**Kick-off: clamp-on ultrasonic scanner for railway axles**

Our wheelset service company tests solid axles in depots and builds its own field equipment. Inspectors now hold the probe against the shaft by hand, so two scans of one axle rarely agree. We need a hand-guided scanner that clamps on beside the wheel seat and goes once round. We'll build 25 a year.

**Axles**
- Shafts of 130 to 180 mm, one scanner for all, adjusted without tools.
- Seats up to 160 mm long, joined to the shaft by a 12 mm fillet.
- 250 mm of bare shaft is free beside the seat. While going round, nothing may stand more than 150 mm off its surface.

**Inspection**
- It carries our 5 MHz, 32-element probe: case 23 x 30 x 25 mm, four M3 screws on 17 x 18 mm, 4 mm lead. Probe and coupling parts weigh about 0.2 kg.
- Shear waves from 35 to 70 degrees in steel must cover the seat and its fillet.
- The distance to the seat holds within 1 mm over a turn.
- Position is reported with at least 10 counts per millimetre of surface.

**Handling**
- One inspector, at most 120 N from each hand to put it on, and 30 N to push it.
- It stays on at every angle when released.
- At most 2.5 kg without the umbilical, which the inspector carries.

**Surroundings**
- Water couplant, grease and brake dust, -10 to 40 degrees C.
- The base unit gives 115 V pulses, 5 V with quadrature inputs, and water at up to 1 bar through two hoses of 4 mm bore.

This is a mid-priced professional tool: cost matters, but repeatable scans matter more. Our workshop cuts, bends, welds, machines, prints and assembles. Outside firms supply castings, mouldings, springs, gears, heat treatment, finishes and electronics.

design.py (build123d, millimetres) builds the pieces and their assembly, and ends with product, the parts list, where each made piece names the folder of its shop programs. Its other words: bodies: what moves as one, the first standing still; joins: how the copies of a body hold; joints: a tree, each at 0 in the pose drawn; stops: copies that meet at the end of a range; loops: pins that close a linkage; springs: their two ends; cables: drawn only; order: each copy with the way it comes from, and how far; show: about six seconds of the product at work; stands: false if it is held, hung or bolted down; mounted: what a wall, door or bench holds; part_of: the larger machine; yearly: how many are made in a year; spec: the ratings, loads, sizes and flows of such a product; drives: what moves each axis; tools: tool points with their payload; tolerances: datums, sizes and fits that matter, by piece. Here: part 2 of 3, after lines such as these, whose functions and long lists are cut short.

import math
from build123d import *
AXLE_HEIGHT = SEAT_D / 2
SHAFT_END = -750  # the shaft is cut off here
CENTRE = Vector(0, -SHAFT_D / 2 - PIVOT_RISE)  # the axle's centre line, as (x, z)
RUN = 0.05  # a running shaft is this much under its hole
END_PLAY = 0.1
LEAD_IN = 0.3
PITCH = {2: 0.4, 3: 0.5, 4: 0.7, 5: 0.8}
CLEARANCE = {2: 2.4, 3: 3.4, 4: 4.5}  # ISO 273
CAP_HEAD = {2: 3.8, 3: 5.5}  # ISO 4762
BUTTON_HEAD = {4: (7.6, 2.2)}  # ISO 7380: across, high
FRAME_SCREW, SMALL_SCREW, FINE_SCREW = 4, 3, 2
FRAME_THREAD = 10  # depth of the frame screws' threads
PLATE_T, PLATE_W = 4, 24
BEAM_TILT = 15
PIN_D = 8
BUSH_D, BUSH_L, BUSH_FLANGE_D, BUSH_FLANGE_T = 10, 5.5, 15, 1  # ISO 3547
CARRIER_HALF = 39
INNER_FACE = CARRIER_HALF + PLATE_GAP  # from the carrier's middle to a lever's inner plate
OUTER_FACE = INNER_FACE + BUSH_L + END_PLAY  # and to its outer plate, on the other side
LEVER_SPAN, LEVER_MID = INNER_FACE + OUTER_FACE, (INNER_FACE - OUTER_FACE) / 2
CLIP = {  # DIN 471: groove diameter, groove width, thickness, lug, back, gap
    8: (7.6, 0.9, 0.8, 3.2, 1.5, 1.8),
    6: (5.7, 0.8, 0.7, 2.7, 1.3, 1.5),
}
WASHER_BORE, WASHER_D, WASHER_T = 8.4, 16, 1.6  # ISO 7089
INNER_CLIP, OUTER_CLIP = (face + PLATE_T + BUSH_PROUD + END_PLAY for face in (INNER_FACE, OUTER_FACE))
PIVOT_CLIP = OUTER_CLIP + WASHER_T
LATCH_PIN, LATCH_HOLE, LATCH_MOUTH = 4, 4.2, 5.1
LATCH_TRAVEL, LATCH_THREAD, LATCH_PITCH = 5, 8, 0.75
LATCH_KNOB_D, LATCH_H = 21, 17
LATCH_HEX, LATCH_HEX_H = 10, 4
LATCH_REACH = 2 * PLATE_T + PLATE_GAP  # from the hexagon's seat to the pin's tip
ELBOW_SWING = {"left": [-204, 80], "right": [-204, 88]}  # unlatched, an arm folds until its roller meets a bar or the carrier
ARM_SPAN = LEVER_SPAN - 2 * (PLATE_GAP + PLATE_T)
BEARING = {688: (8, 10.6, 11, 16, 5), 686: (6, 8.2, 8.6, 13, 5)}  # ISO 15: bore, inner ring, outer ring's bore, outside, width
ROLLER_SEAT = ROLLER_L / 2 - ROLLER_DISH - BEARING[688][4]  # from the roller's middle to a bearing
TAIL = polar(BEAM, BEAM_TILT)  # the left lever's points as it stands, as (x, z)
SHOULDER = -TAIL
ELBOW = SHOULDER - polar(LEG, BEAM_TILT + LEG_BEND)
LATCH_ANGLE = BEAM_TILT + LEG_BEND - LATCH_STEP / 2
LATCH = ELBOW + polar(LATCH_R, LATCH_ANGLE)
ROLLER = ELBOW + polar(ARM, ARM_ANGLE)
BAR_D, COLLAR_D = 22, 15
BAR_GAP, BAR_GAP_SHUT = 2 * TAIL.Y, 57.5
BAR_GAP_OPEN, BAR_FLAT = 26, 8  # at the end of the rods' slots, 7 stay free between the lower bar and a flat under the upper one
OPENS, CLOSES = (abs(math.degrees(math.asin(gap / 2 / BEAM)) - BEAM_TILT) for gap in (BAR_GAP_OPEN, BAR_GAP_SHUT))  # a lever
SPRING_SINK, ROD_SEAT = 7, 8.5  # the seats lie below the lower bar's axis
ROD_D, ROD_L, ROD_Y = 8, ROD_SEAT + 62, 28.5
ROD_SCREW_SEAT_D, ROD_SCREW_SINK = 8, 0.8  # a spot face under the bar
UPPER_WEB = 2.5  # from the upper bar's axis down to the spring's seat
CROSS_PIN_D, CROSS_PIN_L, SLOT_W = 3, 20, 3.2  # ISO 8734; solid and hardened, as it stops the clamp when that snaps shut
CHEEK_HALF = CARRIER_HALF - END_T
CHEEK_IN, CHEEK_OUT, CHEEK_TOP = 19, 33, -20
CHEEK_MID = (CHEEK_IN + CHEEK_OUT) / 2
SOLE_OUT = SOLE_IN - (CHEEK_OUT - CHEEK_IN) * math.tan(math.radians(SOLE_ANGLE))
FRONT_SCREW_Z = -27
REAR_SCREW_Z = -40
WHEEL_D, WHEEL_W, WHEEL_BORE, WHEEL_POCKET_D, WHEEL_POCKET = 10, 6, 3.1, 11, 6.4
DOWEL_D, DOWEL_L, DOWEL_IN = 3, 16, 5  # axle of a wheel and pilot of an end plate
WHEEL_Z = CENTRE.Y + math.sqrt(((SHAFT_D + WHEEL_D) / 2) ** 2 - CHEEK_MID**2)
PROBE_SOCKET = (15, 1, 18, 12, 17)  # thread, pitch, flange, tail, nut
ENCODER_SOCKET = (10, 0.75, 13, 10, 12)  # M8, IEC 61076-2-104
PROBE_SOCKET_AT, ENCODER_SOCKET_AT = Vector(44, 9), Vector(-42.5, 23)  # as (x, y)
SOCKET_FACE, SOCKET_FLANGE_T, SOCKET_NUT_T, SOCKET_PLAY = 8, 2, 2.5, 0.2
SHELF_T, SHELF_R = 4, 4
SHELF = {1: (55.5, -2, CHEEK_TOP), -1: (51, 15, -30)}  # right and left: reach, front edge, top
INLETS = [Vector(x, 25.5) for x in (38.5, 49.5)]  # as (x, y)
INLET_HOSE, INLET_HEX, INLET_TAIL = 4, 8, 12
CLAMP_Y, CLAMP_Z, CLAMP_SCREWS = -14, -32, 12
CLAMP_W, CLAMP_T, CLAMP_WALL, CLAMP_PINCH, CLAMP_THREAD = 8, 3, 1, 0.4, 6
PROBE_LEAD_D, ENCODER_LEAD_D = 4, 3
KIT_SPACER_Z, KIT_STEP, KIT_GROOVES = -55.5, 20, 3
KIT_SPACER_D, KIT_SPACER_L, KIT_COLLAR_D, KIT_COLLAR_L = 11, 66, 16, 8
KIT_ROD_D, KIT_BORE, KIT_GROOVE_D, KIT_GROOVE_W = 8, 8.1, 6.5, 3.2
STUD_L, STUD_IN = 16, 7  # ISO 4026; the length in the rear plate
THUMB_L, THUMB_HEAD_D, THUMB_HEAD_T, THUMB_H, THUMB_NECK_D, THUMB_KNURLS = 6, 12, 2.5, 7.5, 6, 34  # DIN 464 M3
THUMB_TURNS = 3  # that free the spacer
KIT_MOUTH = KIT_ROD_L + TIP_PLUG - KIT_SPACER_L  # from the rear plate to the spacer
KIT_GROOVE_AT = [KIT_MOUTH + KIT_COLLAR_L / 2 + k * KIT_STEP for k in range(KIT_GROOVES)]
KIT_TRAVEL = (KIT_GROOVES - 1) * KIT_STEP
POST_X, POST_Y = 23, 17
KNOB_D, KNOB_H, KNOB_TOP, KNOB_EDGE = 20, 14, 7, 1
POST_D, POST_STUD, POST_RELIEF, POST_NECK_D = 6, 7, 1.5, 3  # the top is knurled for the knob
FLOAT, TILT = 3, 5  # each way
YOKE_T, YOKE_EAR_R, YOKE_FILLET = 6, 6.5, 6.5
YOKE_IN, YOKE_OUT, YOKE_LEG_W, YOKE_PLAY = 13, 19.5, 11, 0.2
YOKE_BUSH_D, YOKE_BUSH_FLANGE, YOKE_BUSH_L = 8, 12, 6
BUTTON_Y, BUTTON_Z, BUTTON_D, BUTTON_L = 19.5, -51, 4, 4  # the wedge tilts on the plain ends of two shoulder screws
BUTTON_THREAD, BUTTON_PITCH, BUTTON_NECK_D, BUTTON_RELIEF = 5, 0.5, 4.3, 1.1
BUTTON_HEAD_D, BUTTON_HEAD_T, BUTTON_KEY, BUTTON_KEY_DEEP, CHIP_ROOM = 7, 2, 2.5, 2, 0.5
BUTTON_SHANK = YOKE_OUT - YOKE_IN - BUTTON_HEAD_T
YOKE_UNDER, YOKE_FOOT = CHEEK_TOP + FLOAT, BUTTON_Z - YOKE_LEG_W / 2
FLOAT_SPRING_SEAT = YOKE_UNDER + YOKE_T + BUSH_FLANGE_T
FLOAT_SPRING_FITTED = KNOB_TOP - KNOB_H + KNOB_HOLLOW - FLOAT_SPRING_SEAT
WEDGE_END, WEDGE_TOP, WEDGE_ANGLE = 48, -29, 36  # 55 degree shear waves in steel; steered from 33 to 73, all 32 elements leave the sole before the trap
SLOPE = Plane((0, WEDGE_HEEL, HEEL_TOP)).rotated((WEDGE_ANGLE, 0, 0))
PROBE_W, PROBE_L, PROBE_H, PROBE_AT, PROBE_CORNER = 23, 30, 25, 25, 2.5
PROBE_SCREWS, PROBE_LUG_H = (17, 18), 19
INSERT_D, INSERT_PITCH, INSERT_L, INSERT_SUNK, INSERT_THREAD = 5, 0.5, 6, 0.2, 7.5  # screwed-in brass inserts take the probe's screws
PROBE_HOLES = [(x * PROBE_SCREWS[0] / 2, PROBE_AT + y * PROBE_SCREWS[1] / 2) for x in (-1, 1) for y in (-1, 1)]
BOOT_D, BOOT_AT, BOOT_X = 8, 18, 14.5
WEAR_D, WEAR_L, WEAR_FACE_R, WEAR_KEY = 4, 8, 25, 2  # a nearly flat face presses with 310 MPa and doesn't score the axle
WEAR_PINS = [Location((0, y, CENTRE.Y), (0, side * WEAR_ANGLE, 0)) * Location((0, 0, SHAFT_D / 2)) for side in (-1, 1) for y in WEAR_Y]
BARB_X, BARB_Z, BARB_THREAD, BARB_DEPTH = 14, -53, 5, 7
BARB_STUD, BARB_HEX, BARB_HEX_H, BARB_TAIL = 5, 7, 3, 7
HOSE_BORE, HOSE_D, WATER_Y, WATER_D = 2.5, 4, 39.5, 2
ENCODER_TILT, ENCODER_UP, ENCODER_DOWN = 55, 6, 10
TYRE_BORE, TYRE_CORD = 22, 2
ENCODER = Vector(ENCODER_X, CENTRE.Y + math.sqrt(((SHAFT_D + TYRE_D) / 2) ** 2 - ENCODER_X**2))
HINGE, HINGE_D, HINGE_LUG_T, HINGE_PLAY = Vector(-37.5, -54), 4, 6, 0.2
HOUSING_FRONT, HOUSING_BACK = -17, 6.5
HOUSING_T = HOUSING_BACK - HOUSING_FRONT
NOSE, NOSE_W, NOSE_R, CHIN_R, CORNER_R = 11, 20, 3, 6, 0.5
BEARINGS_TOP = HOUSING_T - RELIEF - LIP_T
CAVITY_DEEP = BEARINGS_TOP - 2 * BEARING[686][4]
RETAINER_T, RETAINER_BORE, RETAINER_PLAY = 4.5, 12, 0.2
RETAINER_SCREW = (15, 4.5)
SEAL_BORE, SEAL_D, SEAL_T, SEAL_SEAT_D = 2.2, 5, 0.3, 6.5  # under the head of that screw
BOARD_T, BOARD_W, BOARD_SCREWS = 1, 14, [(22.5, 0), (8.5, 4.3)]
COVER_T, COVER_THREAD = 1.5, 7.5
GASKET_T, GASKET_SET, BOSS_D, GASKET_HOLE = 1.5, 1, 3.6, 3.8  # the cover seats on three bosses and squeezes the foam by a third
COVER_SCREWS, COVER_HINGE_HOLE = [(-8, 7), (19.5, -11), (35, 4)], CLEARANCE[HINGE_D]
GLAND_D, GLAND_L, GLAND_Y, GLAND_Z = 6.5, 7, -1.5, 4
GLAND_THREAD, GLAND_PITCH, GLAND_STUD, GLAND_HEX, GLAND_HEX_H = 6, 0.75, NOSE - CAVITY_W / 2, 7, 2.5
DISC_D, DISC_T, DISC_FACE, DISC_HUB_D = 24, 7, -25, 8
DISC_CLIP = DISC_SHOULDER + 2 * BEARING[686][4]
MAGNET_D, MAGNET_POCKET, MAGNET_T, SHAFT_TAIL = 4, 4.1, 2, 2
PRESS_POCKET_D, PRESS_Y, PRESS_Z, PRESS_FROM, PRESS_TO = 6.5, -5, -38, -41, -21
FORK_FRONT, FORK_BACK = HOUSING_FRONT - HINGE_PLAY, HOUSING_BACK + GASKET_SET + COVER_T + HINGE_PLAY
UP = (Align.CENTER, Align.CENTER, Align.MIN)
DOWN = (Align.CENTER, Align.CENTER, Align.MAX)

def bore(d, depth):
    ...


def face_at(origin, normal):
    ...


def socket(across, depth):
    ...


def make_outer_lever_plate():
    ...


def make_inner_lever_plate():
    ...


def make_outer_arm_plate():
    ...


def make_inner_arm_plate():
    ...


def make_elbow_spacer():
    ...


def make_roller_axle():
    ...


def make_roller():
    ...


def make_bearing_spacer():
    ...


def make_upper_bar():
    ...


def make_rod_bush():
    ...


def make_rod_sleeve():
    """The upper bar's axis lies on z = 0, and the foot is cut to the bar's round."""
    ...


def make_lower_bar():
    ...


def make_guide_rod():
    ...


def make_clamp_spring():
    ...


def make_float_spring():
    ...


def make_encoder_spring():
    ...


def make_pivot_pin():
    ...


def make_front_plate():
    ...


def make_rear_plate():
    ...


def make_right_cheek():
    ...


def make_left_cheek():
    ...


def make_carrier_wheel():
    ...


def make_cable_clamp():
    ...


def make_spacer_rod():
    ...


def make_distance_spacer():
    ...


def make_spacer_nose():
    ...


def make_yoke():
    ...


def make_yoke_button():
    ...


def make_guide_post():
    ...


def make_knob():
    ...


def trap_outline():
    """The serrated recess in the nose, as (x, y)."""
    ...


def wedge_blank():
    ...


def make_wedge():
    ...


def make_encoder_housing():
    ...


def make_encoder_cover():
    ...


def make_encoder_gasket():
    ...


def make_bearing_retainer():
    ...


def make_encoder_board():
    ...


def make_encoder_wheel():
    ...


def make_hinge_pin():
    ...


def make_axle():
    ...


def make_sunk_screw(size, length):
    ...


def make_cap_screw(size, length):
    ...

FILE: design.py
def make_button_screw(size, length):
    (across, high), rim, tip = BUTTON_HEAD[size], size / 12, size / 10
    with BuildPart() as screw:
        with BuildSketch(Plane.XZ):
            with BuildLine():
                Polyline((0.4 * size, high), (0, high), (0, -length), (size / 2 - tip, -length), (size / 2, tip - length), (size / 2, 0), (across / 2, 0), (across / 2, rim))
                RadiusArc((0.4 * size, high), (across / 2, rim), size)
            make_face()
        revolve(axis=Axis.Z)
        with Locations((0, 0, high)):
            add(socket(0.625 * size, 0.45 * size), mode=Mode.SUBTRACT)
    return screw.part


def make_thumb_screw():
    with BuildPart() as screw:
        with Locations((0, 0, THUMB_H)):
            Cylinder(THUMB_HEAD_D / 2, THUMB_HEAD_T, align=DOWN)
            chamfer(screw.edges().filter_by(GeomType.CIRCLE), LEAD_IN)
            with PolarLocations(THUMB_HEAD_D / 2, THUMB_KNURLS):
                Box(0.6, 0.6, THUMB_HEAD_T, rotation=(0, 0, 45), align=DOWN, mode=Mode.SUBTRACT)
        Cylinder(THUMB_NECK_D / 2, THUMB_H - THUMB_HEAD_T, align=UP)
        Cylinder(SMALL_SCREW / 2, THUMB_L, align=DOWN)
        chamfer(screw.edges().sort_by(Axis.Z)[0], LEAD_IN)
    return screw.part


def make_dowel(d, length):
    with BuildPart() as dowel:
        Cylinder(d / 2, length, align=UP)
        chamfer(dowel.edges().filter_by(GeomType.CIRCLE), d / 10)
    return dowel.part


def make_set_screw(size, length):
    with BuildPart() as screw:
        Cylinder(size / 2, length, align=DOWN)
        chamfer(screw.edges().sort_by(Axis.Z)[0], size / 10)
        add(socket(size / 2, 0.625 * size), mode=Mode.SUBTRACT)
    return screw.part


def make_ring(inside, outside, width):
    with BuildPart() as ring:
        Cylinder(outside / 2, width, align=UP)
        Hole(inside / 2)
    return ring.part


def make_bearing(number):
    d, inner, outer, outside, width = BEARING[number]
    return make_ring(d, inner, width), make_ring(outer, outside, width)


def make_flanged_bush(d, outside, flange, length):
    with BuildPart() as bush:
        Cylinder(outside / 2, length - BUSH_FLANGE_T, align=DOWN)
        chamfer(bush.edges().sort_by(Axis.Z)[0], LEAD_IN)
        Cylinder(flange / 2, BUSH_FLANGE_T, align=UP)
        Hole(d / 2)
    return bush.part


def make_circlip(d):
    groove, _, thickness, lug, back, gap = CLIP[d]
    inner, lug_w, hole = groove / 2, 2.4, 1.2
    across = (gap + lug_w) / 2
    with BuildPart() as ring:
        with BuildSketch():
            with Locations((0, 0.2 * back)):
                Circle(inner + 0.8 * back)
            with Locations((0, -0.6 * inner)):
                Rectangle(gap + 2 * lug_w, inner + lug, align=(Align.CENTER, Align.MAX))
            Circle(inner + lug, mode=Mode.INTERSECT)
            Circle(inner, mode=Mode.SUBTRACT)
            Rectangle(gap, inner + 2 * lug, align=(Align.CENTER, Align.MAX), mode=Mode.SUBTRACT)
            with Locations(*[(x, -math.sqrt((inner + lug - hole) ** 2 - across**2)) for x in (-across, across)]):
                Circle(hole / 2, mode=Mode.SUBTRACT)
        extrude(amount=thickness)
    return ring.part


def make_latch_body():
    with BuildPart() as body:
        Cylinder(LATCH_THREAD / 2, PLATE_T, align=DOWN)
        with BuildSketch():
            RegularPolygon(LATCH_HEX / 2, 6, major_radius=False)
        extrude(amount=LATCH_HEX_H)
        Cylinder(LATCH_THREAD / 2, LATCH_H - LATCH_TRAVEL, align=UP)
        Hole((LATCH_PIN + RUN) / 2)
    return body.part


def make_latch_pin():
    return make_dowel(LATCH_PIN, LATCH_REACH + LATCH_H)


def make_latch_knob():
    r, skirt, hollow = LATCH_KNOB_D / 2, 0.5, 6.2
    with BuildPart() as knob:
        with BuildSketch(Plane.XZ):
            with BuildLine():
                waist = ThreePointArc((r, 3), (r - 1.8, 8), (r, LATCH_H - 4))
                crown = ThreePointArc((r, LATCH_H - 2.5), (r - 1, LATCH_H - 1), (r - 3.5, LATCH_H))
                Line(waist @ 1, crown @ 0)
                Polyline(crown @ 1, (LATCH_PIN / 2, LATCH_H), (LATCH_PIN / 2, LATCH_H - LATCH_TRAVEL), (hollow, LATCH_H - LATCH_TRAVEL), (hollow, skirt), (r, skirt), waist @ 0)
            make_face()
        revolve(axis=Axis.Z)
    return knob.part


def make_probe():
    with BuildPart() as probe:
        Box(PROBE_W, PROBE_L, PROBE_H, align=UP)
        chamfer(probe.edges().filter_by(Axis.Z), PROBE_CORNER)
        with Locations((0, 0, PROBE_H)):
            with GridLocations(*PROBE_SCREWS, 2, 2):
                bore(CLEARANCE[SMALL_SCREW], PROBE_H)
                bore(CAP_HEAD[SMALL_SCREW] + 0.8, PROBE_H - PROBE_LUG_H)
    return probe.part


def make_probe_boot():
    r, upward = BOOT_D / 2, (0, math.sin(math.radians(WEDGE_ANGLE)), math.cos(math.radians(WEDGE_ANGLE)))
    with BuildPart() as boot:
        Sphere(r)
        with Locations(face_at((0, r, 0), (0, -1, 0))):
            Cylinder(r - 0.5, r, align=UP)
        with Locations(face_at((0, 0, 0), (1, 0, 0))):
            Cone(r - 0.5, r - 1.5, BOOT_X, align=UP)
        with Locations((BOOT_X, 0, 0)):
            Sphere(r - 1)
        with Locations(face_at((BOOT_X, 0, 0), upward)):
            Cylinder(r - 1.5, r, align=UP)
    return boot.part


def make_absorber():
    with BuildPart() as absorber:
        add(wedge_blank())
        extrude(trap_outline(), SOLE_OUT, mode=Mode.INTERSECT)
    return absorber.part


def make_wear_pin():
    r, face = WEAR_D / 2, WEAR_D / 2 - LEAD_IN
    rim = WEAR_FACE_R - math.sqrt(WEAR_FACE_R**2 - face**2)
    with BuildPart() as pin:
        with BuildSketch(Plane.XZ):
            with BuildLine():
                TangentArc((0, 0), (face, rim), tangent=(1, 0))
                Polyline((face, rim), (r, rim + LEAD_IN), (r, WEAR_L), (0, WEAR_L), (0, 0))
            make_face()
        revolve(axis=Axis.Z)
        with Locations((0, 0, WEAR_L)):
            add(socket(WEAR_KEY, WEAR_KEY), mode=Mode.SUBTRACT)
    return pin.part


def make_probe_insert():
    with BuildPart() as insert:
        Cylinder(INSERT_D / 2, INSERT_L, align=DOWN)
        Hole(SMALL_SCREW / 2)
    return insert.part


def hose_tail(hose, length):
    """A neck and three barbs, upward from z = 0."""
    neck, step = length / 5, 4 * length / 15
    with BuildPart() as tail:
        Cylinder(hose / 2 + 0.1, neck, align=UP)
        with Locations(*[(0, 0, neck + k * step) for k in range(3)]):
            Cone(hose / 2 + 0.5, hose / 2 + 0.1, step, align=UP)
    return tail.part


def hose_fitting(stud, across, hose, length):
    with BuildPart() as fitting:
        Cylinder(BARB_THREAD / 2, stud, align=DOWN)
        with Locations((0, 0, BARB_HEX_H)):
            add(socket(across, BARB_HEX_H))
            add(hose_tail(hose, length))
        Hole(WATER_D / 2)
    return fitting.part


def make_barb():
    return hose_fitting(BARB_STUD, BARB_HEX, HOSE_BORE, BARB_TAIL)


def make_water_inlet():
    with BuildPart() as union:
        add(hose_fitting(SHELF_T, INLET_HEX, INLET_HOSE, INLET_TAIL))
        with Locations(face_at((0, 0, -SHELF_T), (0, 0, -1))):
            add(hose_tail(HOSE_BORE, BARB_TAIL))
        Hole(WATER_D / 2)
    return union.part


def make_panel_socket(size, flange, tail, contacts):
    """A keyed shell for rear mounting, with rings of contacts; the lead is potted in its tail."""
    mouth, core, deep = size - 2, size - 4.6, 7
    with BuildPart() as shell:
        Cylinder(size / 2, SOCKET_FACE, align=UP)
        Cylinder(flange / 2, SOCKET_FLANGE_T, align=DOWN)
        Cylinder(size / 2, tail, align=DOWN)
        with BuildSketch(Plane.XY.offset(SOCKET_FACE)):
            Circle(mouth / 2)
            Circle(core / 2, mode=Mode.SUBTRACT)
            Rectangle(0.9, core / 2 + 0.6, align=(Align.CENTER, Align.MIN), mode=Mode.SUBTRACT)
        extrude(amount=-deep, mode=Mode.SUBTRACT)
        for radius, count, d in contacts:
            with Locations((0, 0, SOCKET_FACE)):
                with PolarLocations(radius, count, 45):
                    bore(d, deep)
    return shell.part


def make_panel_nut(size, across):
    with BuildPart() as nut:
        with BuildSketch():
            RegularPolygon(across / 2, 6, major_radius=False, rotation=30)
            Circle(size / 2, mode=Mode.SUBTRACT)
        extrude(amount=SOCKET_NUT_T)
    return nut.part


def make_tyre():
    with BuildPart() as tyre:
        Torus((TYRE_BORE + TYRE_CORD) / 2, TYRE_CORD / 2)
    return tyre.part


def make_cable_gland():
    with BuildPart() as gland:
        Cylinder(GLAND_D / 2, GLAND_L, align=UP)
        fillet(gland.edges().sort_by(Axis.Z)[-1], GLAND_D / 6)
        with Locations((0, 0, GLAND_HEX_H)):
            add(socket(GLAND_HEX, GLAND_HEX_H))
        Cylinder(GLAND_THREAD / 2, GLAND_STUD, align=DOWN)
        Hole(ENCODER_LEAD_D / 2)
    return gland.part


# ---- Places
HOME = Location((0, 0, AXLE_HEIGHT - CENTRE.Y))
SIDES = [HOME, HOME * Rotation(0, 0, 180)]  # the right lever is the left one turned half round
TURN_OVER = Rotation(0, 180, 0)


def forward(point, y, turn=0):
    """A piece at (x, z) whose z points to the front."""
    return Location((point.X, y, point.Y)) * Rotation(90, 0, 0) * Rotation(0, 0, turn)


def backward(point, y, turn=0):
    return forward(point, y, turn) * TURN_OVER


def lifted(z):
    return Location((0, 0, z))


def both(*places):
    return [side * place for side in SIDES for place in places]


PIVOT = Vector(0, 0)
ARM_FRONT, ARM_BACK = LEVER_MID - ARM_SPAN / 2, LEVER_MID + ARM_SPAN / 2  # inner faces of the left arm's plates
ON_WEDGE = HOME * SLOPE.location
ON_ENCODER = HOME * forward(ENCODER, HOUSING_BACK, ENCODER_TILT)
ON_DISC = HOME * backward(ENCODER, DISC_FACE)
ON_BOARD = ON_ENCODER * lifted(CAVITY_DEEP - RETAINER_T - BOARD_T)
RODS = both(*[Location((SHOULDER.X, y, SHOULDER.Y)) for y in (-ROD_Y, ROD_Y)])
LATCHES = both(backward(LATCH, ARM_FRONT), forward(LATCH, ARM_BACK))
ROLLER_BEARINGS = both(forward(ROLLER, LEVER_MID - ROLLER_SEAT), backward(ROLLER, LEVER_MID + ROLLER_SEAT))
ENCODER_BEARINGS = [ON_ENCODER * lifted(BEARINGS_TOP - k * BEARING[686][4]) for k in (1, 2)]
WHEELS = [HOME * place(Vector(x, WHEEL_Z), way * CHEEK_HALF) for x in (-CHEEK_MID, CHEEK_MID) for way, place in ((-1, forward), (1, backward))]
POSTS = [HOME * Location((x, POST_Y, 0)) for x in (-POST_X, POST_X)]
BUTTONS = [HOME * Location((0, BUTTON_Y, BUTTON_Z), (0, side * 90, 0)) for side in (-1, 1)]
ON_PROBE_SOCKET, ON_ENCODER_SOCKET = (HOME * Location((at.X, at.Y, SHELF[side][2] - SHELF_T)) for side, at in ((1, PROBE_SOCKET_AT), (-1, ENCODER_SOCKET_AT)))
ON_INLETS = [HOME * Location((at.X, at.Y, SHELF[1][2])) for at in INLETS]
BARBS = [HOME * backward(Vector(x, BARB_Z), WEDGE_END) for x in (BARB_X, -BARB_X)]
KIT_SPACERS = [HOME * backward(Vector(x, KIT_SPACER_Z), CARRIER_HALF, turn) for x, turn in ((-CHEEK_MID, 0), (CHEEK_MID, 180))]  # x points outward
THUMB_SCREWS = [place * Location((KIT_GROOVE_D / 2 + THUMB_L, 0, KIT_GROOVE_AT[0]), (0, 90, 0)) for place in KIT_SPACERS]
ON_CLAMP = HOME * Plane((CHEEK_OUT, CLAMP_Y, CLAMP_Z), (0, 1, 0), (1, 0, 0)).location

if __name__ == "__main__":
    outer_lever, inner_lever, outer_arm, inner_arm = make_outer_lever_plate(), make_inner_lever_plate(), make_outer_arm_plate(), make_inner_arm_plate()
    upper_bar, lower_bar, rod, clamp_spring = make_upper_bar(), make_lower_bar(), make_guide_rod(), make_clamp_spring()
    spacer, roller, roller_axle, pivot_pin = make_elbow_spacer(), make_roller(), make_roller_axle(), make_pivot_pin()
    wheel, button, post, knob, float_spring = make_carrier_wheel(), make_yoke_button(), make_guide_post(), make_knob(), make_float_spring()
    bearing_spacer, rod_bush, rod_sleeve, stud = make_bearing_spacer(), make_rod_bush(), make_rod_sleeve(), make_set_screw(FRAME_SCREW, STUD_L)
    spacer_rod, distance_spacer, spacer_nose, thumb_screw = make_spacer_rod(), make_distance_spacer(), make_spacer_nose(), make_thumb_screw()
    insert, inlet = make_probe_insert(), make_water_inlet()
    latch_body, latch_pin, latch_knob = make_latch_body(), make_latch_pin(), make_latch_knob()
    (roller_inner, roller_outer), (encoder_inner, encoder_outer) = make_bearing(688), make_bearing(686)
    bush = make_flanged_bush(PIN_D, BUSH_D, BUSH_FLANGE_D, BUSH_L)
    yoke_bush = make_flanged_bush(POST_D, YOKE_BUSH_D, YOKE_BUSH_FLANGE, YOKE_BUSH_L)
    circlip, washer = make_circlip(PIN_D), make_ring(WASHER_BORE, WASHER_D, WASHER_T)
    cross_pin, dowel, wear_pin, barb = make_dowel(CROSS_PIN_D, CROSS_PIN_L), make_dowel(DOWEL_D, DOWEL_L), make_wear_pin(), make_barb()
    link_screw, carrier_screw, rod_screw = make_sunk_screw(FRAME_SCREW, 12), make_sunk_screw(FRAME_SCREW, 16), make_button_screw(FRAME_SCREW, 10)
    probe_screw, clamp_screw = make_cap_screw(SMALL_SCREW, 25), make_cap_screw(SMALL_SCREW, 8)
    board_screw, cover_screw = make_cap_screw(FINE_SCREW, 5), make_cap_screw(FINE_SCREW, 8)
    assembly = Compound(children=[
        Location((0, 0, AXLE_HEIGHT)) * make_axle(),  # Axle-1
        HOME * forward(PIVOT, -CHEEK_HALF) * make_front_plate(),  # Front plate-1
        HOME * backward(PIVOT, CHEEK_HALF) * make_rear_plate(),  # Rear plate-1
        HOME * make_left_cheek(),  # Left cheek-1
        HOME * make_right_cheek(),  # Right cheek-1
        *[HOME * forward(Vector(x, FRONT_SCREW_Z), -CARRIER_HALF) * carrier_screw for x in (-CHEEK_MID, CHEEK_MID)],  # Carrier screw
        *[HOME * backward(Vector(x, REAR_SCREW_Z), CARRIER_HALF) * carrier_screw for x in (-CHEEK_MID, CHEEK_MID)],  # Carrier screw
        *[place * lifted(-WHEEL_POCKET - DOWEL_IN) * dowel for place in WHEELS],  # Wheel dowel
        *[place * lifted(-WHEEL_POCKET / 2) * wheel for place in WHEELS],  # Carrier wheel
        *[place * pivot_pin for place in both(forward(PIVOT, -CHEEK_HALF))],  # Pivot pin
        *[place * washer for place in both(forward(PIVOT, END_PLAY - OUTER_CLIP))],  # Pivot washer
        *[place * circlip for place in both(forward(PIVOT, -PIVOT_CLIP, -100))],  # Circlip
        *[place * outer_lever for place in both(forward(PIVOT, -OUTER_FACE, BEAM_TILT))],  # Outer lever plate
        *[place * inner_lever for place in both(forward(PIVOT, INNER_FACE + PLATE_T, BEAM_TILT))],  # Inner lever plate
        *[place * bush for place in both(*[backward(p, -OUTER_FACE) for p in (TAIL, PIVOT, SHOULDER)], *[forward(p, INNER_FACE) for p in (TAIL, PIVOT, SHOULDER)])],  # Lever bush
        *[place * lower_bar for place in both(forward(SHOULDER, 0))],  # Lower bar
        *[place * upper_bar for place in both(forward(TAIL, 0))[::-1]],  # Upper bar
        *[place * circlip for place in both(forward(SHOULDER, -OUTER_CLIP, 135), backward(SHOULDER, INNER_CLIP, -135))],  # Circlip
        *[place * circlip for place in both(forward(TAIL, -OUTER_CLIP, 45), backward(TAIL, INNER_CLIP, -20))],  # Circlip
        *[place * lifted(-ROD_SEAT) * rod for place in RODS],  # Guide rod
        *[place * lifted(ROD_SCREW_SINK - BAR_D / 2) * TURN_OVER * rod_screw for place in RODS],  # Rod screw
        *[place * lifted(-SPRING_SINK) * clamp_spring for place in RODS],  # Clamp spring
        *[place * lifted(BAR_GAP) * rod_bush for place in RODS],  # Rod bush
        *[place * lifted(BAR_GAP) * rod_sleeve for place in RODS],  # Rod sleeve
        *[place * Location((-CROSS_PIN_L / 2, 0, BAR_GAP), (0, 90, 0)) * cross_pin for place in RODS],  # Cross pin
        *[place * spacer for place in both(forward(ELBOW, LEVER_MID))],  # Elbow spacer
        *[place * link_screw for place in both(forward(ELBOW, -OUTER_FACE - PLATE_T), backward(ELBOW, INNER_FACE + PLATE_T))],  # Elbow screw
        *[place * outer_arm for place in both(forward(ELBOW, ARM_FRONT, LATCH_ANGLE))],  # Outer arm plate
        *[place * inner_arm for place in both(forward(ELBOW, ARM_BACK + PLATE_T, LATCH_ANGLE))],  # Inner arm plate
        *[place * bush for place in both(forward(ELBOW, ARM_FRONT - PLATE_T), backward(ELBOW, ARM_BACK + PLATE_T))],  # Elbow bush
        *[place * latch_body for place in LATCHES],  # Latch body
        *[place * lifted(-LATCH_REACH) * latch_pin for place in LATCHES],  # Latch pin
        *[place * latch_knob for place in LATCHES],  # Latch knob
        *[place * roller_axle for place in both(forward(ROLLER, LEVER_MID))],  # Roller axle
        *[place * roller for place in both(forward(ROLLER, LEVER_MID))],  # Roller
        *[place * roller_inner for place in ROLLER_BEARINGS],  # Roller bearing inner ring
        *[place * roller_outer for place in ROLLER_BEARINGS],  # Roller bearing outer ring
        *[place * lifted(BEARING[688][4]) * bearing_spacer for place in ROLLER_BEARINGS],  # Bearing spacer
        *[place * link_screw for place in both(forward(ROLLER, ARM_FRONT - PLATE_T), backward(ROLLER, ARM_BACK + PLATE_T))],  # Roller screw
        HOME * make_yoke(),  # Yoke-1
        *[place * lifted(YOKE_UNDER + YOKE_T) * yoke_bush for place in POSTS],  # Yoke bush
        *[place * lifted(FLOAT_SPRING_SEAT) * float_spring for place in POSTS],  # Float spring
        *[place * lifted(CHEEK_TOP) * post for place in POSTS],  # Guide post
        *[place * lifted(KNOB_TOP - KNOB_H) * knob for place in POSTS],  # Knob
        *[place * lifted(YOKE_OUT - BUTTON_HEAD_T) * button for place in BUTTONS],  # Yoke button
        HOME * make_wedge(),  # Wedge-1
        HOME * make_absorber(),  # Absorber-1
        *[HOME * place * wear_pin for place in WEAR_PINS],  # Wear pin
        *[ON_WEDGE * Location((*p, -INSERT_SUNK)) * insert for p in PROBE_HOLES],  # Probe insert
        *[place * barb for place in BARBS],  # Water barb
        *[place * inlet for place in ON_INLETS],  # Water inlet
        *[place * spacer_rod for place in KIT_SPACERS],  # Spacer rod
        *[place * lifted(KIT_MOUTH) * distance_spacer for place in KIT_SPACERS],  # Distance spacer
        *[place * lifted(KIT_MOUTH + KIT_SPACER_L) * spacer_nose for place in KIT_SPACERS],  # Spacer nose
        *[place * thumb_screw for place in THUMB_SCREWS],  # Thumb screw

        *[place * lifted(STUD_L - STUD_IN) * stud for place in KIT_SPACERS],  # Spacer stud
        ON_WEDGE * Location((0, PROBE_AT, 0)) * make_probe(),  # Probe-1
        ON_WEDGE * Location((0, PROBE_AT - (PROBE_L + BOOT_D) / 2, BOOT_AT)) * make_probe_boot(),  # Probe boot-1
        *[ON_WEDGE * Location((*p, PROBE_LUG_H)) * probe_screw for p in PROBE_HOLES],  # Probe screw
        ON_CLAMP * make_cable_clamp(),  # Cable clamp-1
        *[ON_CLAMP * Location((way * CLAMP_SCREWS / 2, 0, CLAMP_T)) * clamp_screw for way in (-1, 1)],  # Clamp screw
        ON_PROBE_SOCKET * make_panel_socket(PROBE_SOCKET[0], *PROBE_SOCKET[2:4], [(4.3, 18, 0.7), (2.8, 11, 0.7), (1.2, 5, 0.7)]),  # Probe socket-1
        ON_PROBE_SOCKET * lifted(SHELF_T) * make_panel_nut(PROBE_SOCKET[0], PROBE_SOCKET[4]),  # Probe socket nut-1
        ON_ENCODER_SOCKET * make_panel_socket(ENCODER_SOCKET[0], *ENCODER_SOCKET[2:4], [(1.75, 4, 1)]),  # Encoder socket-1
        ON_ENCODER_SOCKET * lifted(SHELF_T) * make_panel_nut(ENCODER_SOCKET[0], ENCODER_SOCKET[4]),  # Encoder socket nut-1
        ON_ENCODER * make_encoder_housing(),  # Encoder housing-1
        ON_ENCODER * lifted(-(GASKET_SET + GASKET_T) / 2) * make_encoder_gasket(),  # Encoder gasket-1
        ON_ENCODER * lifted(-GASKET_SET - COVER_T) * make_encoder_cover(),  # Encoder cover-1
        *[ON_ENCODER * Location((*p, -GASKET_SET - COVER_T)) * TURN_OVER * cover_screw for p in COVER_SCREWS],  # Cover screw
        ON_ENCODER * lifted(CAVITY_DEEP - RETAINER_T) * make_bearing_retainer(),  # Bearing retainer-1
        ON_ENCODER * Location((*RETAINER_SCREW, HOUSING_T - SEAL_T)) * make_ring(SEAL_BORE, SEAL_D, SEAL_T),  # Sealing washer-1
        ON_ENCODER * Location((*RETAINER_SCREW, HOUSING_T)) * make_cap_screw(FINE_SCREW, 16),  # Retainer screw-1
        ON_BOARD * make_encoder_board(),  # Encoder board-1
        *[ON_BOARD * Location((*p, 0)) * TURN_OVER * board_screw for p in BOARD_SCREWS],  # Board screw
        ON_ENCODER * Location((-NOSE, GLAND_Y, GLAND_Z), (0, -90, 90)) * make_cable_gland(),  # Cable gland-1
        *[place * encoder_inner for place in ENCODER_BEARINGS],  # Encoder bearing inner ring
        *[place * encoder_outer for place in ENCODER_BEARINGS],  # Encoder bearing outer ring
        ON_DISC * make_encoder_wheel(),  # Encoder wheel-1
        ON_DISC * lifted(DISC_T / 2) * make_tyre(),  # Encoder tyre-1
        ON_DISC * lifted(DISC_CLIP) * make_circlip(BEARING[686][0]),  # Encoder circlip-1
        ON_DISC * lifted(DISC_CLIP + SHAFT_TAIL - MAGNET_T) * make_dowel(MAGNET_D, MAGNET_T),  # Magnet-1
        HOME * forward(HINGE, FORK_FRONT) * make_hinge_pin(),  # Hinge pin-1
        HOME * forward(HINGE, FORK_FRONT - HINGE_LUG_T) * make_sunk_screw(FINE_SCREW, 12),  # Hinge screw-1
        HOME * Location((PRESS_FROM, PRESS_Y, PRESS_Z), (0, 90, 0)) * make_encoder_spring(),  # Encoder spring-1
    ])


# ---- The product
def copies(name, *numbers):
    return [f"{name}-{n}" for n in numbers]


def spot(place, x=0, y=0, z=0):
    return list((place * Location((x, y, z))).position)


def heading(place, x, y, z):
    return [b - a for a, b in zip(spot(place), spot(place, x, y, z))]


def made(name, material, finish, *threads, **more):
    return {name: {"folder": name.lower().replace(" ", "_"), "material": material, "finish": finish, **({"threads": list(threads)} if threads else {}), **more}}


def thread(male, d, pitch, start, end, x=0, y=0):
    return {"male": male, "d": d, "pitch": pitch, "from": [x, y, start], "to": [x, y, end]}


def hinge(name, on, moves, place, axis=(0, 1, 0), **more):
    return {"name": name, "type": "hinge", "on": on, "moves": moves, "at": spot(place), "axis": list(axis), **more}


def put(names, way=None, travel=20):
    return {"put": [names] if isinstance(names, str) else names, **({"from": list(way), "travel": travel} if way else {})}


def group(name, *steps):
    return {"group": name, "steps": list(steps)}


ALUMINIUM, STAINLESS, ACETAL = "aluminium 6061-T6", "stainless steel 303", "acetal (POM)"
PLATE_ALLOY, POST_STEEL = "aluminium 7075-T6", "stainless steel 420"  # the plates bear snapping shut, the posts' studs a full twist of the fingers
NICKEL = {"material": "brass, nickel plated", "finish": "nickel"}
SATIN, BRIGHT, WHITE, DARK, STEEL = "#b4b8ba anodised aluminium", "aluminium", "white plastic", "blackened steel", "stainless steel"
PLUNGER = "mini index plunger M8x0.75, hardened pin 4, travel 5, spring 5 to 12 N, for thin walls, stainless"
ARRAY = "phased array probe 5 MHz, 32 elements, pitch 0.6, 115 V pulses, with lead"
FRONT, BACK, ABOVE, BELOW, LEFT, RIGHT = (0, -1, 0), (0, 1, 0), (0, 0, 1), (0, 0, -1), (-1, 0, 0), (1, 0, 0)
NORMAL = list(SLOPE.z_dir)

pieces = {
    "Axle": {"bought": "solid railway axle, shaft 160, wheel seat 185", "material": "steel", "finish": "#a9adad paint", "prop": True},
    **made("Front plate", ALUMINIUM, SATIN), **made("Rear plate", ALUMINIUM, SATIN),
    **made("Left cheek", ALUMINIUM, SATIN, thread(False, FRAME_SCREW, PITCH[FRAME_SCREW], CHEEK_TOP, CHEEK_TOP - FRAME_THREAD, -POST_X, POST_Y)),
    **made("Right cheek", ALUMINIUM, SATIN, thread(False, FRAME_SCREW, PITCH[FRAME_SCREW], CHEEK_TOP, CHEEK_TOP - FRAME_THREAD, POST_X, POST_Y)),
    **made("Outer lever plate", PLATE_ALLOY, SATIN), **made("Inner lever plate", PLATE_ALLOY, SATIN),
    **made("Outer arm plate", PLATE_ALLOY, SATIN), **made("Inner arm plate", PLATE_ALLOY, SATIN),
    **made("Upper bar", ALUMINIUM, BRIGHT), **made("Lower bar", ALUMINIUM, BRIGHT), **made("Elbow spacer", ALUMINIUM, BRIGHT),
    **made("Guide rod", STAINLESS, STEEL), **made("Pivot pin", STAINLESS, STEEL), **made("Roller axle", PLATE_ALLOY, BRIGHT),
    **made("Clamp spring", "spring steel", "#5a7ca0 paint"), **made("Float spring", "stainless steel 304", STEEL), **made("Encoder spring", "stainless steel 304", STEEL),
    **made("Roller", ACETAL, WHITE), **made("Carrier wheel", ACETAL, WHITE), **made("Knob", ACETAL, WHITE), **made("Bearing spacer", ACETAL, WHITE),
    **made("Rod bush", ACETAL, WHITE), **made("Spacer rod", PLATE_ALLOY, "grey anodised aluminium"), **made("Distance spacer", ALUMINIUM, BRIGHT), **made("Spacer nose", ACETAL, WHITE),
    **made("Yoke", ALUMINIUM, SATIN, *[{"male": False, "d": BUTTON_THREAD, "pitch": BUTTON_PITCH, "from": [side * (YOKE_IN + BUTTON_SHANK), BUTTON_Y, BUTTON_Z], "to": [side * YOKE_IN, BUTTON_Y, BUTTON_Z]} for side in (-1, 1)]),
    **made("Yoke button", STAINLESS, STEEL, thread(True, BUTTON_THREAD, BUTTON_PITCH, -BUTTON_RELIEF, -BUTTON_SHANK)),
    **made("Guide post", POST_STEEL, STEEL, thread(True, FRAME_SCREW, PITCH[FRAME_SCREW], -POST_RELIEF, -POST_STUD)),
    **made("Wedge", "PS", "#85898b plastic"),
    **made("Cable clamp", "PA12", "black plastic"),
    **made("Encoder housing", ALUMINIUM, SATIN), **made("Encoder cover", ALUMINIUM, SATIN),
    **made("Encoder gasket", "foam", "black rubber"),  # closed-cell EPDM
    **made("Encoder wheel", PLATE_ALLOY, SATIN), **made("Hinge pin", STAINLESS, STEEL),
    **made("Bearing retainer", ACETAL, "black plastic"), **made("Encoder board", "FR4", "green"),  # the board is varnished against damp
    # Screws that go into metal are set with thread locker, but for the thumb screws and the probe's, which take 0.3 N m and are undone to renew the couplant.
    **{f"{name} screw": {"bought": size, "material": "stainless steel", "finish": finish} for name, size, finish in (
        ("Carrier", "ISO10642 M4x16", DARK), ("Elbow", "ISO10642 M4x12", DARK), ("Roller", "ISO10642 M4x12", DARK), ("Hinge", "ISO10642 M2x12", DARK), ("Retainer", "ISO4762 M2x16", DARK),
        ("Rod", "ISO7380 M4x10", STEEL), ("Probe", "ISO4762 M3x25", STEEL), ("Clamp", "ISO4762 M3x8", STEEL), ("Cover", "ISO4762 M2x8", STEEL), ("Board", "ISO4762 M2x5", STEEL))},
    "Wheel dowel": {"bought": "ISO2338 3x16", "finish": STEEL},
    "Cross pin": {"bought": "hardened dowel pin 3 m6 x 20, stainless C1, ISO 8734", "material": "hardened stainless steel 420", "finish": STEEL, "grams": 1.1},
    "Spacer stud": {"bought": "ISO4026 M4x16", "material": "stainless steel", "finish": STEEL},
    "Thumb screw": {"bought": "knurled thumb screw M3 x 6, with collar, head 12 x 7.5", "material": STAINLESS, "finish": STEEL, "grams": 3.5, "threads": [thread(True, SMALL_SCREW, PITCH[SMALL_SCREW], 0, -THUMB_L)]},
    "Pivot washer": {"bought": "ISO7089 M8", "finish": STEEL},
    "Circlip": {"bought": "shaft circlip DIN 471 8 x 0.8, groove 7.6 x 0.9", "material": "stainless spring steel", "finish": STEEL, "grams": 0.24, "flexible": True},
    "Encoder circlip": {"bought": "shaft circlip DIN 471 6 x 0.7, groove 5.7 x 0.8", "material": "stainless spring steel", "finish": STEEL, "grams": 0.14, "flexible": True},
    **{f"{name} bush": {"bought": "flanged plain bush 8 x 10 x 5.5, flange 15, plastic", "material": "filled pa6 with solid lubricant", "finish": "grey plastic", "grams": 0.37} for name in ("Lever", "Elbow")},
    "Yoke bush": {"bought": "flanged plain bush 6 x 8 x 6, flange 12, plastic", "material": "filled pa6 with solid lubricant", "finish": "grey plastic", "grams": 0.28},
    # The rollers' bearings have a lip seal on each side (2RS). The encoder's have one each (RS), toward the wheel: they drag with 4.5 N mm, and the wet tyre drives with 11 or more.
    **{f"{name} bearing {ring} ring": {"bought": f"BEARING {number}", "material": "stainless steel", "finish": STEEL} for name, number in (("Roller", 688), ("Encoder", 686)) for ring in ("inner", "outer")},
    "Latch body": {"bought": PLUNGER, "material": "stainless steel", "finish": STEEL, "grams": 5, "threads": [thread(True, LATCH_THREAD, LATCH_PITCH, 0, -PLATE_T)]},
    "Latch pin": {"bought": PLUNGER, "material": "stainless steel", "finish": STEEL, "grams": 2.6},
    "Latch knob": {"bought": PLUNGER, "material": "PA6", "finish": "#2c2e2e plastic", "grams": 4},
    "Probe": {"bought": ARRAY, "material": "stainless steel", "finish": "#6d7174 paint", "grams": 65},
    "Probe boot": {"bought": ARRAY, "material": "rubber", "finish": "black rubber", "grams": 1},
    "Absorber": {"bought": "acoustic absorber, two-part casting resin that cures to a soft elastomer matched to polystyrene", "material": "polyurethane rubber", "finish": "black rubber", "grams": 5},
    # The wear pins are set on a 160 mm mandrel with a 0.5 mm shim under the sole, and set again as they wear.
    "Wear pin": {"bought": "carbide-faced wear screw M4 x 8, polished face R25, socket 2, with locking patch", "material": "stainless steel, tungsten carbide face", "finish": STEEL, "grams": 0.8,
                 "threads": [thread(True, WEAR_D, PITCH[WEAR_D], WEAR_L, 0)]},
    "Probe insert": {"bought": "screw-in threaded insert M3, outside M5x0.5, 6 long, brass", "material": "brass", "finish": "brass", "grams": 0.6,
                     "threads": [thread(True, INSERT_D, INSERT_PITCH, 0, -INSERT_L), thread(False, SMALL_SCREW, PITCH[SMALL_SCREW], 0, -INSERT_L)]},  # locked with epoxy
    "Water barb": {"bought": "miniature hose barb fitting M5 with sealing ring, hose 2.5 x 4, straight", **NICKEL, "grams": 1.7, "threads": [thread(True, BARB_THREAD, PITCH[BARB_THREAD], 0, -BARB_STUD)]},
    "Water inlet": {"bought": "bulkhead hose union M5, hose 4 mm to hose 2.5 x 4", **NICKEL, "grams": 3.2, "threads": [thread(True, BARB_THREAD, PITCH[BARB_THREAD], 0, -SHELF_T)]},
    "Probe socket": {"bought": "push-pull connector, 34 pins, panel, rear mount M15x1, 250 V, IP68", **NICKEL, "grams": 18, "threads": [thread(True, *PROBE_SOCKET[:2], 0, SOCKET_FACE)]},
    "Probe socket nut": {"bought": "thin panel nut M15x1, hexagon 17, 2.5 thick, brass", **NICKEL, "grams": 1.6, "threads": [thread(False, *PROBE_SOCKET[:2], 0, SOCKET_NUT_T)]},
    "Encoder socket": {"bought": "circular connector M8 A, 4 pins, panel, rear mount, 30 V, 3 A", **NICKEL, "grams": 5.8, "threads": [thread(True, *ENCODER_SOCKET[:2], 0, SOCKET_FACE)]},
    "Encoder socket nut": {"bought": "thin panel nut M10x0.75, hexagon 12, 2.5 thick, brass", **NICKEL, "grams": 1, "threads": [thread(False, *ENCODER_SOCKET[:2], 0, SOCKET_NUT_T)]},
    "Sealing washer": {"bought": "NYLON M2"},
    "Rod sleeve": {"bought": "soft nitrile rubber tube, bore 10, outside 18, Shore A 40, cut to length and hollowed at the foot", "material": "rubber NBR", "finish": "black rubber", "grams": 6},
    "Encoder tyre": {"bought": "O-ring of 2 mm cord and 21 mm bore, Shore A 70, drawn stretched on its groove", "material": "rubber NBR", "finish": "black rubber", "grams": 0.27},
    "Magnet": {"bought": "MAGNET 4x2"},  # magnetised across its diameter
    "Cable gland": {"bought": "miniature cable gland M6x0.75 with O-ring, grips cable of 2 to 3.2 mm, IP68", "material": "brass, black nickel plated", "finish": DARK, "grams": 2,
                    "threads": [thread(True, GLAND_THREAD, GLAND_PITCH, 0, -GLAND_STUD)]},
}

bodies = {
    "axle": ["Axle-1"],
    "carrier": ["Front plate-1", "Rear plate-1", "Left cheek-1", "Right cheek-1", "Cable clamp-1", "Hinge pin-1", "Hinge screw-1", "Encoder spring-1",
                "Probe socket-1", "Probe socket nut-1", "Encoder socket-1", "Encoder socket nut-1",
                *[c for name in ("Carrier screw", "Wheel dowel") for c in copies(name, 1, 2, 3, 4)],
                *[c for name in ("Pivot pin", "Pivot washer", "Circlip", "Guide post", "Knob", "Float spring", "Clamp screw", "Water inlet", "Spacer rod", "Spacer stud") for c in copies(name, 1, 2)]],
    "yoke": ["Yoke-1", *[c for name in ("Yoke bush", "Yoke button") for c in copies(name, 1, 2)]],
    "probe": ["Wedge-1", "Absorber-1", "Probe-1", "Probe boot-1", *copies("Water barb", 1, 2), *[c for name in ("Wear pin", "Probe insert", "Probe screw") for c in copies(name, 1, 2, 3, 4)]],
    "encoder": ["Encoder housing-1", "Encoder gasket-1", "Encoder cover-1", "Bearing retainer-1", "Sealing washer-1", "Retainer screw-1", "Encoder board-1", "Cable gland-1",
                *copies("Cover screw", 1, 2, 3), *copies("Board screw", 1, 2), *copies("Encoder bearing outer ring", 1, 2)],
    "encoder wheel": ["Encoder wheel-1", "Encoder tyre-1", "Encoder circlip-1", "Magnet-1", *copies("Encoder bearing inner ring", 1, 2)],
    **{f"wheel {n}": [f"Carrier wheel-{n}"] for n in (1, 2, 3, 4)},
    **{f"spacer {n}": [f"Distance spacer-{n}", f"Spacer nose-{n}"] for n in (1, 2)},
    **{f"thumb screw {n}": [f"Thumb screw-{n}"] for n in (1, 2)},
}
joins = [
    ["Pivot pin-1", "Front plate-1", "press"], ["Pivot pin-2", "Rear plate-1", "press"],
    *[[f"Wheel dowel-{n}", "Left cheek-1" if n < 3 else "Right cheek-1", "press"] for n in (1, 2, 3, 4)],
    *[[f"{name}-{n}", other.format(n), "press"] for n in (1, 2) for name, other in (("Yoke bush", "Yoke-1"), ("Knob", "Guide post-{}"), ("Spacer nose", "Distance spacer-{}"), ("Encoder bearing inner ring", "Encoder wheel-1"))],
    *[[f"Encoder bearing outer ring-{n}", "Encoder housing-1", "glue"] for n in (1, 2)],
    ["Magnet-1", "Encoder wheel-1", "glue"], ["Absorber-1", "Wedge-1", "glue"],
]
OFF_AXLE = {"scan.slide": -SHAFT_END + 100}
joints = [
    {**hinge("scan", "axle", "carrier", Location((0, 0, AXLE_HEIGHT)), FRONT), "type": "turn-slide", "range": {"slide": [0, OFF_AXLE["scan.slide"]], "turn": [0, 370]}, "comes_out": True, "holds_by": "hand"},
    {**hinge("probe float", "carrier", "yoke", POSTS[0] * lifted(YOKE_UNDER), ABOVE), "type": "slide", "range": [-FLOAT, FLOAT], "after": OFF_AXLE},
    hinge("probe tilt", "yoke", "probe", BUTTONS[0], RIGHT, range=[-TILT, TILT], after=OFF_AXLE, holds_by="load"),
    hinge("encoder arm", "carrier", "encoder", HOME * forward(HINGE, 0), range=[-ENCODER_DOWN, ENCODER_UP], after=OFF_AXLE),
    hinge("encoder wheel", "encoder", "encoder wheel", ON_DISC),
    *[hinge(f"wheel {n}", "carrier", f"wheel {n}", place * lifted(-WHEEL_POCKET / 2)) for n, place in enumerate(WHEELS, 1)],
    *[{**hinge(f"spacer {n}", "carrier", f"spacer {n}", place * lifted(KIT_GROOVE_AT[0]), BACK), "type": "slide", "range": [0, KIT_TRAVEL], "comes_out": True,
       "after": {**OFF_AXLE, f"thumb screw {n}": 360 * THUMB_TURNS}, "holds_by": [f"Thumb screw-{n}", f"Spacer rod-{n}"]} for n, place in enumerate(KIT_SPACERS, 1)],
    *[{**hinge(f"thumb screw {n}", f"spacer {n}", f"thumb screw {n}", place, heading(place, *ABOVE)), "type": "screw", "pitch": PITCH[SMALL_SCREW], "range": [0, 360 * THUMB_L / PITCH[SMALL_SCREW]], "comes_out": True}
      for n, place in enumerate(THUMB_SCREWS, 1)],
]
stops = [
    {"joint": "scan.slide", "at": 0, "between": ["Spacer nose-1", "Axle-1"]},
    *[{"joint": f"{joint} {n}", "at": 0, "between": [f"{name}-{n}", f"Spacer rod-{n}"]} for joint, name in (("spacer", "Spacer nose"), ("thumb screw", "Thumb screw")) for n in (1, 2)],
    {"joint": "probe float", "at": -FLOAT, "between": ["Yoke-1", "Left cheek-1"]}, {"joint": "probe float", "at": FLOAT, "between": ["Yoke bush-1", "Knob-1"]},
    *[{"joint": "probe tilt", "at": at, "between": ["Wedge-1", "Yoke-1"]} for at in (-TILT, TILT)],
    *[{"joint": "encoder arm", "at": at, "between": ["Encoder housing-1", "Left cheek-1"]} for at in (-ENCODER_DOWN, ENCODER_UP)],
]
springs = [
    *[{"copy": f"Float spring-{n}", "from": ["yoke", spot(place, z=FLOAT_SPRING_SEAT)], "to": ["carrier", spot(place, z=FLOAT_SPRING_SEAT + FLOAT_SPRING_FITTED)]} for n, place in enumerate(POSTS, 1)],
    {"copy": "Encoder spring-1", "from": ["encoder", spot(HOME, PRESS_FROM, PRESS_Y, PRESS_Z)], "to": ["carrier", spot(HOME, PRESS_TO, PRESS_Y, PRESS_Z)]},
]
loops, sub_assemblies = [], []

for n, (side, other, frame) in enumerate(zip(("left", "right"), ("right", "left"), SIDES), 1):
    a, b = 2 * n - 1, 2 * n  # this side's copies at its outer and its inner plate
    outward, inward = heading(frame, *FRONT), heading(frame, *BACK)
    outer_bushes, inner_bushes = copies("Lever bush", *range(6 * n - 5, 6 * n - 2)), copies("Lever bush", *range(6 * n - 2, 6 * n + 1))
    bodies |= {
        f"{side} lever": [f"Outer lever plate-{n}", f"Inner lever plate-{n}", f"Elbow spacer-{n}", *outer_bushes, *inner_bushes, *copies("Elbow screw", a, b)],
        f"{side} lower bar": [f"Lower bar-{n}", *copies("Circlip", a + 2, b + 2), *[c for name in ("Guide rod", "Rod screw", "Clamp spring") for c in copies(name, a, b)]],
        f"{side} upper bar": [f"Upper bar-{n}", *copies("Circlip", 11 - a, 11 - b), *copies("Rod bush", a, b), *copies("Cross pin", a, b), *copies("Rod sleeve", a, b)],
        f"{side} arm": [f"Outer arm plate-{n}", f"Inner arm plate-{n}", f"Roller axle-{n}", *[c for name in ("Elbow bush", "Latch body", "Roller screw", "Roller bearing inner ring", "Bearing spacer") for c in copies(name, a, b)]],
        f"{side} roller": [f"Roller-{n}", *copies("Roller bearing outer ring", a, b)],
        **{f"latch {k}": [f"Latch pin-{k}", f"Latch knob-{k}"] for k in (a, b)},
    }
    joins += [[c, f"Outer lever plate-{n}", "press"] for c in outer_bushes] + [[c, f"Inner lever plate-{n}", "press"] for c in inner_bushes]
    joins += [[f"Elbow bush-{a}", f"Outer arm plate-{n}", "press"], [f"Elbow bush-{b}", f"Inner arm plate-{n}", "press"]]
    joins += [[f"Rod sleeve-{k}", f"Upper bar-{n}", "glue"] for k in (a, b)]
    joins += [[f"{name}-{k}", f"{host}-{n}", "press"] for k in (a, b) for name, host in (("Rod bush", "Upper bar"), ("Cross pin", "Upper bar"), ("Roller bearing outer ring", "Roller"), ("Roller bearing inner ring", "Roller axle"))]
    joints += [
        # In use each lever takes half of this range; one takes it all only while the other stands still
        hinge(f"{side} lever", "carrier", f"{side} lever", HOME, inward, range=[-2 * CLOSES, 2 * OPENS], after=OFF_AXLE),
        hinge(f"{side} lower bar", f"{side} lever", f"{side} lower bar", frame * forward(SHOULDER, 0), inward),
        {**hinge(f"{side} rods", f"{side} lower bar", f"{side} upper bar", frame * forward(SHOULDER, 0) * Location((0, BAR_GAP, 0)), ABOVE), "type": "slide", "range": [BAR_GAP_OPEN - BAR_GAP, BAR_GAP_SHUT - BAR_GAP]},
        hinge(f"{side} elbow", f"{side} lever", f"{side} arm", frame * forward(ELBOW, LEVER_MID), outward, range=ELBOW_SWING[side],
              after={**OFF_AXLE, f"latch {a}": LATCH_TRAVEL, f"latch {b}": LATCH_TRAVEL}, holds_by=[f"Latch pin-{a}", f"Outer lever plate-{n}"]),
        hinge(f"{side} roller", f"{side} arm", f"{side} roller", frame * forward(ROLLER, LEVER_MID)),
        *[{**hinge(f"latch {k}", f"{side} arm", f"latch {k}", LATCHES[k - 1], way), "type": "slide", "range": [0, LATCH_TRAVEL]} for k, way in ((a, inward), (b, outward))],
    ]
    loops.append({"between": [f"{side} upper bar", f"{other} lever"], "at": spot(frame, SHOULDER.X, 0, TAIL.Y), "axis": list(BACK)})
    stops += [{"joint": f"{side} rods", "at": gap - BAR_GAP, "between": [f"Cross pin-{a}", f"Guide rod-{a}"]} for gap in (BAR_GAP_OPEN, BAR_GAP_SHUT)]
    springs += [{"copy": f"Clamp spring-{k}", "from": [f"{side} lower bar", spot(RODS[k - 1], z=-SPRING_SINK)], "to": [f"{side} upper bar", spot(RODS[k - 1], z=BAR_GAP - UPPER_WEB)]} for k in (a, b)]
    sub_assemblies += [
        group(f"{side} outer plate", put(f"Outer lever plate-{n}"), put(outer_bushes, inward)),
        group(f"{side} inner plate", put(f"Inner lever plate-{n}"), put(inner_bushes, outward)),
        group(f"{side} bushed bar", put(f"Upper bar-{n}"), put(copies("Rod bush", a, b), BELOW)),
        group(f"{side} spring unit", put(f"Lower bar-{n}"), put(copies("Guide rod", a, b), ABOVE), put(copies("Rod screw", a, b), BELOW), put(copies("Clamp spring", a, b), ABOVE, 70),
              put(f"@{side} bushed bar", ABOVE, 45), put(copies("Cross pin", a, b), heading(frame, *LEFT), 25), put(copies("Rod sleeve", a, b), ABOVE, 30)),
        group(f"{side} roller set", put(f"Roller axle-{n}"), put([f"Roller bearing inner ring-{a}", f"Roller bearing outer ring-{a}"], outward), put(f"Roller-{n}", inward, 80),
              put([f"Roller bearing inner ring-{b}", f"Roller bearing outer ring-{b}"], inward), put(f"Bearing spacer-{a}", outward), put(f"Bearing spacer-{b}", inward)),
        *[group(f"{side} {plate.lower()} arm", put(f"{plate} arm plate-{n}"), put(f"Elbow bush-{k}", out), put([f"Latch body-{k}", f"Latch pin-{k}", f"Latch knob-{k}"], back))
          for plate, k, out, back in (("Outer", a, outward, inward), ("Inner", b, inward, outward))],
        group(f"{side} roller arm", put(f"@{side} inner arm"), put(f"Elbow spacer-{n}", outward), put(f"@{side} roller set", outward), put(f"Roller screw-{b}", inward),
              put(f"@{side} outer arm", outward), put(f"Roller screw-{a}", outward)),
    ]

order = [
    *sub_assemblies,
    group("measuring wheel", put("Encoder wheel-1"), {**put("Encoder tyre-1"), "in_place": "opened"}, put("Magnet-1", BACK)),
    # The wheel is pressed into the first bearing while a sleeve backs its inner ring through the open seat. The same sleeve then presses
    # the second on by its inner ring, with the wheel's face on the anvil, before the retaining compound sets. No force passes the balls.
    group("encoder unit", put("Encoder housing-1"), put(["Encoder bearing inner ring-1", "Encoder bearing outer ring-1"], BACK, 30), put("@measuring wheel", FRONT),
          put(["Encoder bearing inner ring-2", "Encoder bearing outer ring-2"], BACK, 30),
          put("Encoder circlip-1", BACK), put("Bearing retainer-1", BACK), put("Sealing washer-1", FRONT), put("Retainer screw-1", FRONT), put("Encoder board-1", BACK),
          put(copies("Board screw", 1, 2), BACK), put("Cable gland-1", heading(ON_ENCODER, *LEFT)), put("Encoder gasket-1", BACK), put("Encoder cover-1", BACK), put(copies("Cover screw", 1, 2, 3), BACK)),
    group("left side", put("Left cheek-1"), put("Wheel dowel-1", FRONT), put("Wheel dowel-2", BACK), put("Encoder spring-1", LEFT), put("@encoder unit", LEFT), put("Hinge pin-1", BACK, 50), put("Hinge screw-1", FRONT),
          put("Encoder socket-1", BELOW, 9), put("Encoder socket nut-1", ABOVE)),
    group("right side", put("Right cheek-1"), put("Wheel dowel-3", FRONT), put("Wheel dowel-4", BACK), put(copies("Water inlet", 1, 2), ABOVE)),
    group("rear end", put("Rear plate-1"), put("Pivot pin-2", FRONT, 25)),
    group("front end", put("Front plate-1"), put("Pivot pin-1", BACK, 25)),
    group("bushed yoke", put("Yoke-1"), put(copies("Yoke bush", 1, 2), ABOVE)),
    group("probe unit", put("Wedge-1"), {**put("Absorber-1"), "in_place": "poured"}, put(copies("Probe insert", 1, 2, 3, 4), NORMAL),
          *[put(f"Wear pin-{n}", heading(place, *ABOVE)) for n, place in enumerate(WEAR_PINS, 1)], put(copies("Water barb", 1, 2), BACK),
          put(["Probe-1", "Probe boot-1"], NORMAL), put(copies("Probe screw", 1, 2, 3, 4), NORMAL, 30)),
    *[group(f"hand screw {k}", put(f"Guide post-{k}"), put(f"Knob-{k}", ABOVE)) for k in (1, 2)],
    *[group(f"spacer sleeve {k}", put(f"Distance spacer-{k}"), put(f"Spacer nose-{k}", BACK)) for k in (1, 2)],
    group("scanner",
          put("@left side"), put("Carrier wheel-1", FRONT), put("Carrier wheel-2", BACK), put("@front end", FRONT), put("Carrier screw-1", FRONT),
          put("Carrier wheel-3", BACK), put("@right side", BACK), put("Carrier screw-2", FRONT), put("Carrier wheel-4", BACK),
          put("@rear end", BACK), put(copies("Carrier screw", 3, 4), BACK),
          put("@bushed yoke", ABOVE, 70), put(copies("Float spring", 1, 2), ABOVE), put(["@hand screw 1", "@hand screw 2"], ABOVE, 30),
          put("@probe unit", BELOW, 60), put("Yoke button-1", LEFT, 40), put("Yoke button-2", RIGHT, 40),
          put("Probe socket-1", BELOW, 9), put("Probe socket nut-1", ABOVE),
          put("Cable clamp-1", RIGHT), put(copies("Clamp screw", 1, 2), RIGHT),
          put("@left inner plate", BACK), put("@left spring unit", FRONT, 110), put("@right spring unit", FRONT, 110), put("@right inner plate", FRONT),
          put("@left roller arm", FRONT, 100), put("Elbow screw-2", BACK), put("@right roller arm", BACK, 100), put("Elbow screw-4", FRONT),
          put("@left outer plate", FRONT), put("Elbow screw-1", FRONT), put("@right outer plate", BACK), put("Elbow screw-3", BACK),
          put("Pivot washer-1", FRONT), put("Pivot washer-2", BACK), put(copies("Circlip", 1, 3, 6, 7, 10), FRONT), put(copies("Circlip", 2, 4, 5, 8, 9), BACK),
          put(copies("Spacer stud", 1, 2), BACK), put(copies("Spacer rod", 1, 2), BACK),
          put(["@spacer sleeve 1", "@spacer sleeve 2"], BACK, 70), put("Thumb screw-1", LEFT), put("Thumb screw-2", RIGHT)),
    put("Axle-1"),
    put("@scanner", FRONT, OFF_AXLE["scan.slide"]),
]

# Supplies come from the base unit, which also stops the pulser and the pump:
#   array pulses, 4 to 115 V: Probe socket > 32 micro-coaxial cores in one lead > Probe
#   5 V, 20 mA, and quadrature A and B back: Encoder socket > four-core lead > J1 of the Encoder board
#   water, up to 1 bar: two 4 mm hoses of the umbilical > Water inlets > two slack silicone hoses > Water barbs > channels in the wedge's sole
# The whole umbilical ends on the carrier, so no pull on it reaches the floating wedge.
LEAD_X, HOSE_LOOP = CHEEK_OUT + PROBE_LEAD_D / 2, 13
HOSE_START, HOSE_END = BARB_HEX_H + BARB_TAIL, -SHELF_T - BARB_TAIL
HOSE_Z = SHELF[1][2] + HOSE_END - HOSE_LOOP  # above the distance spacer
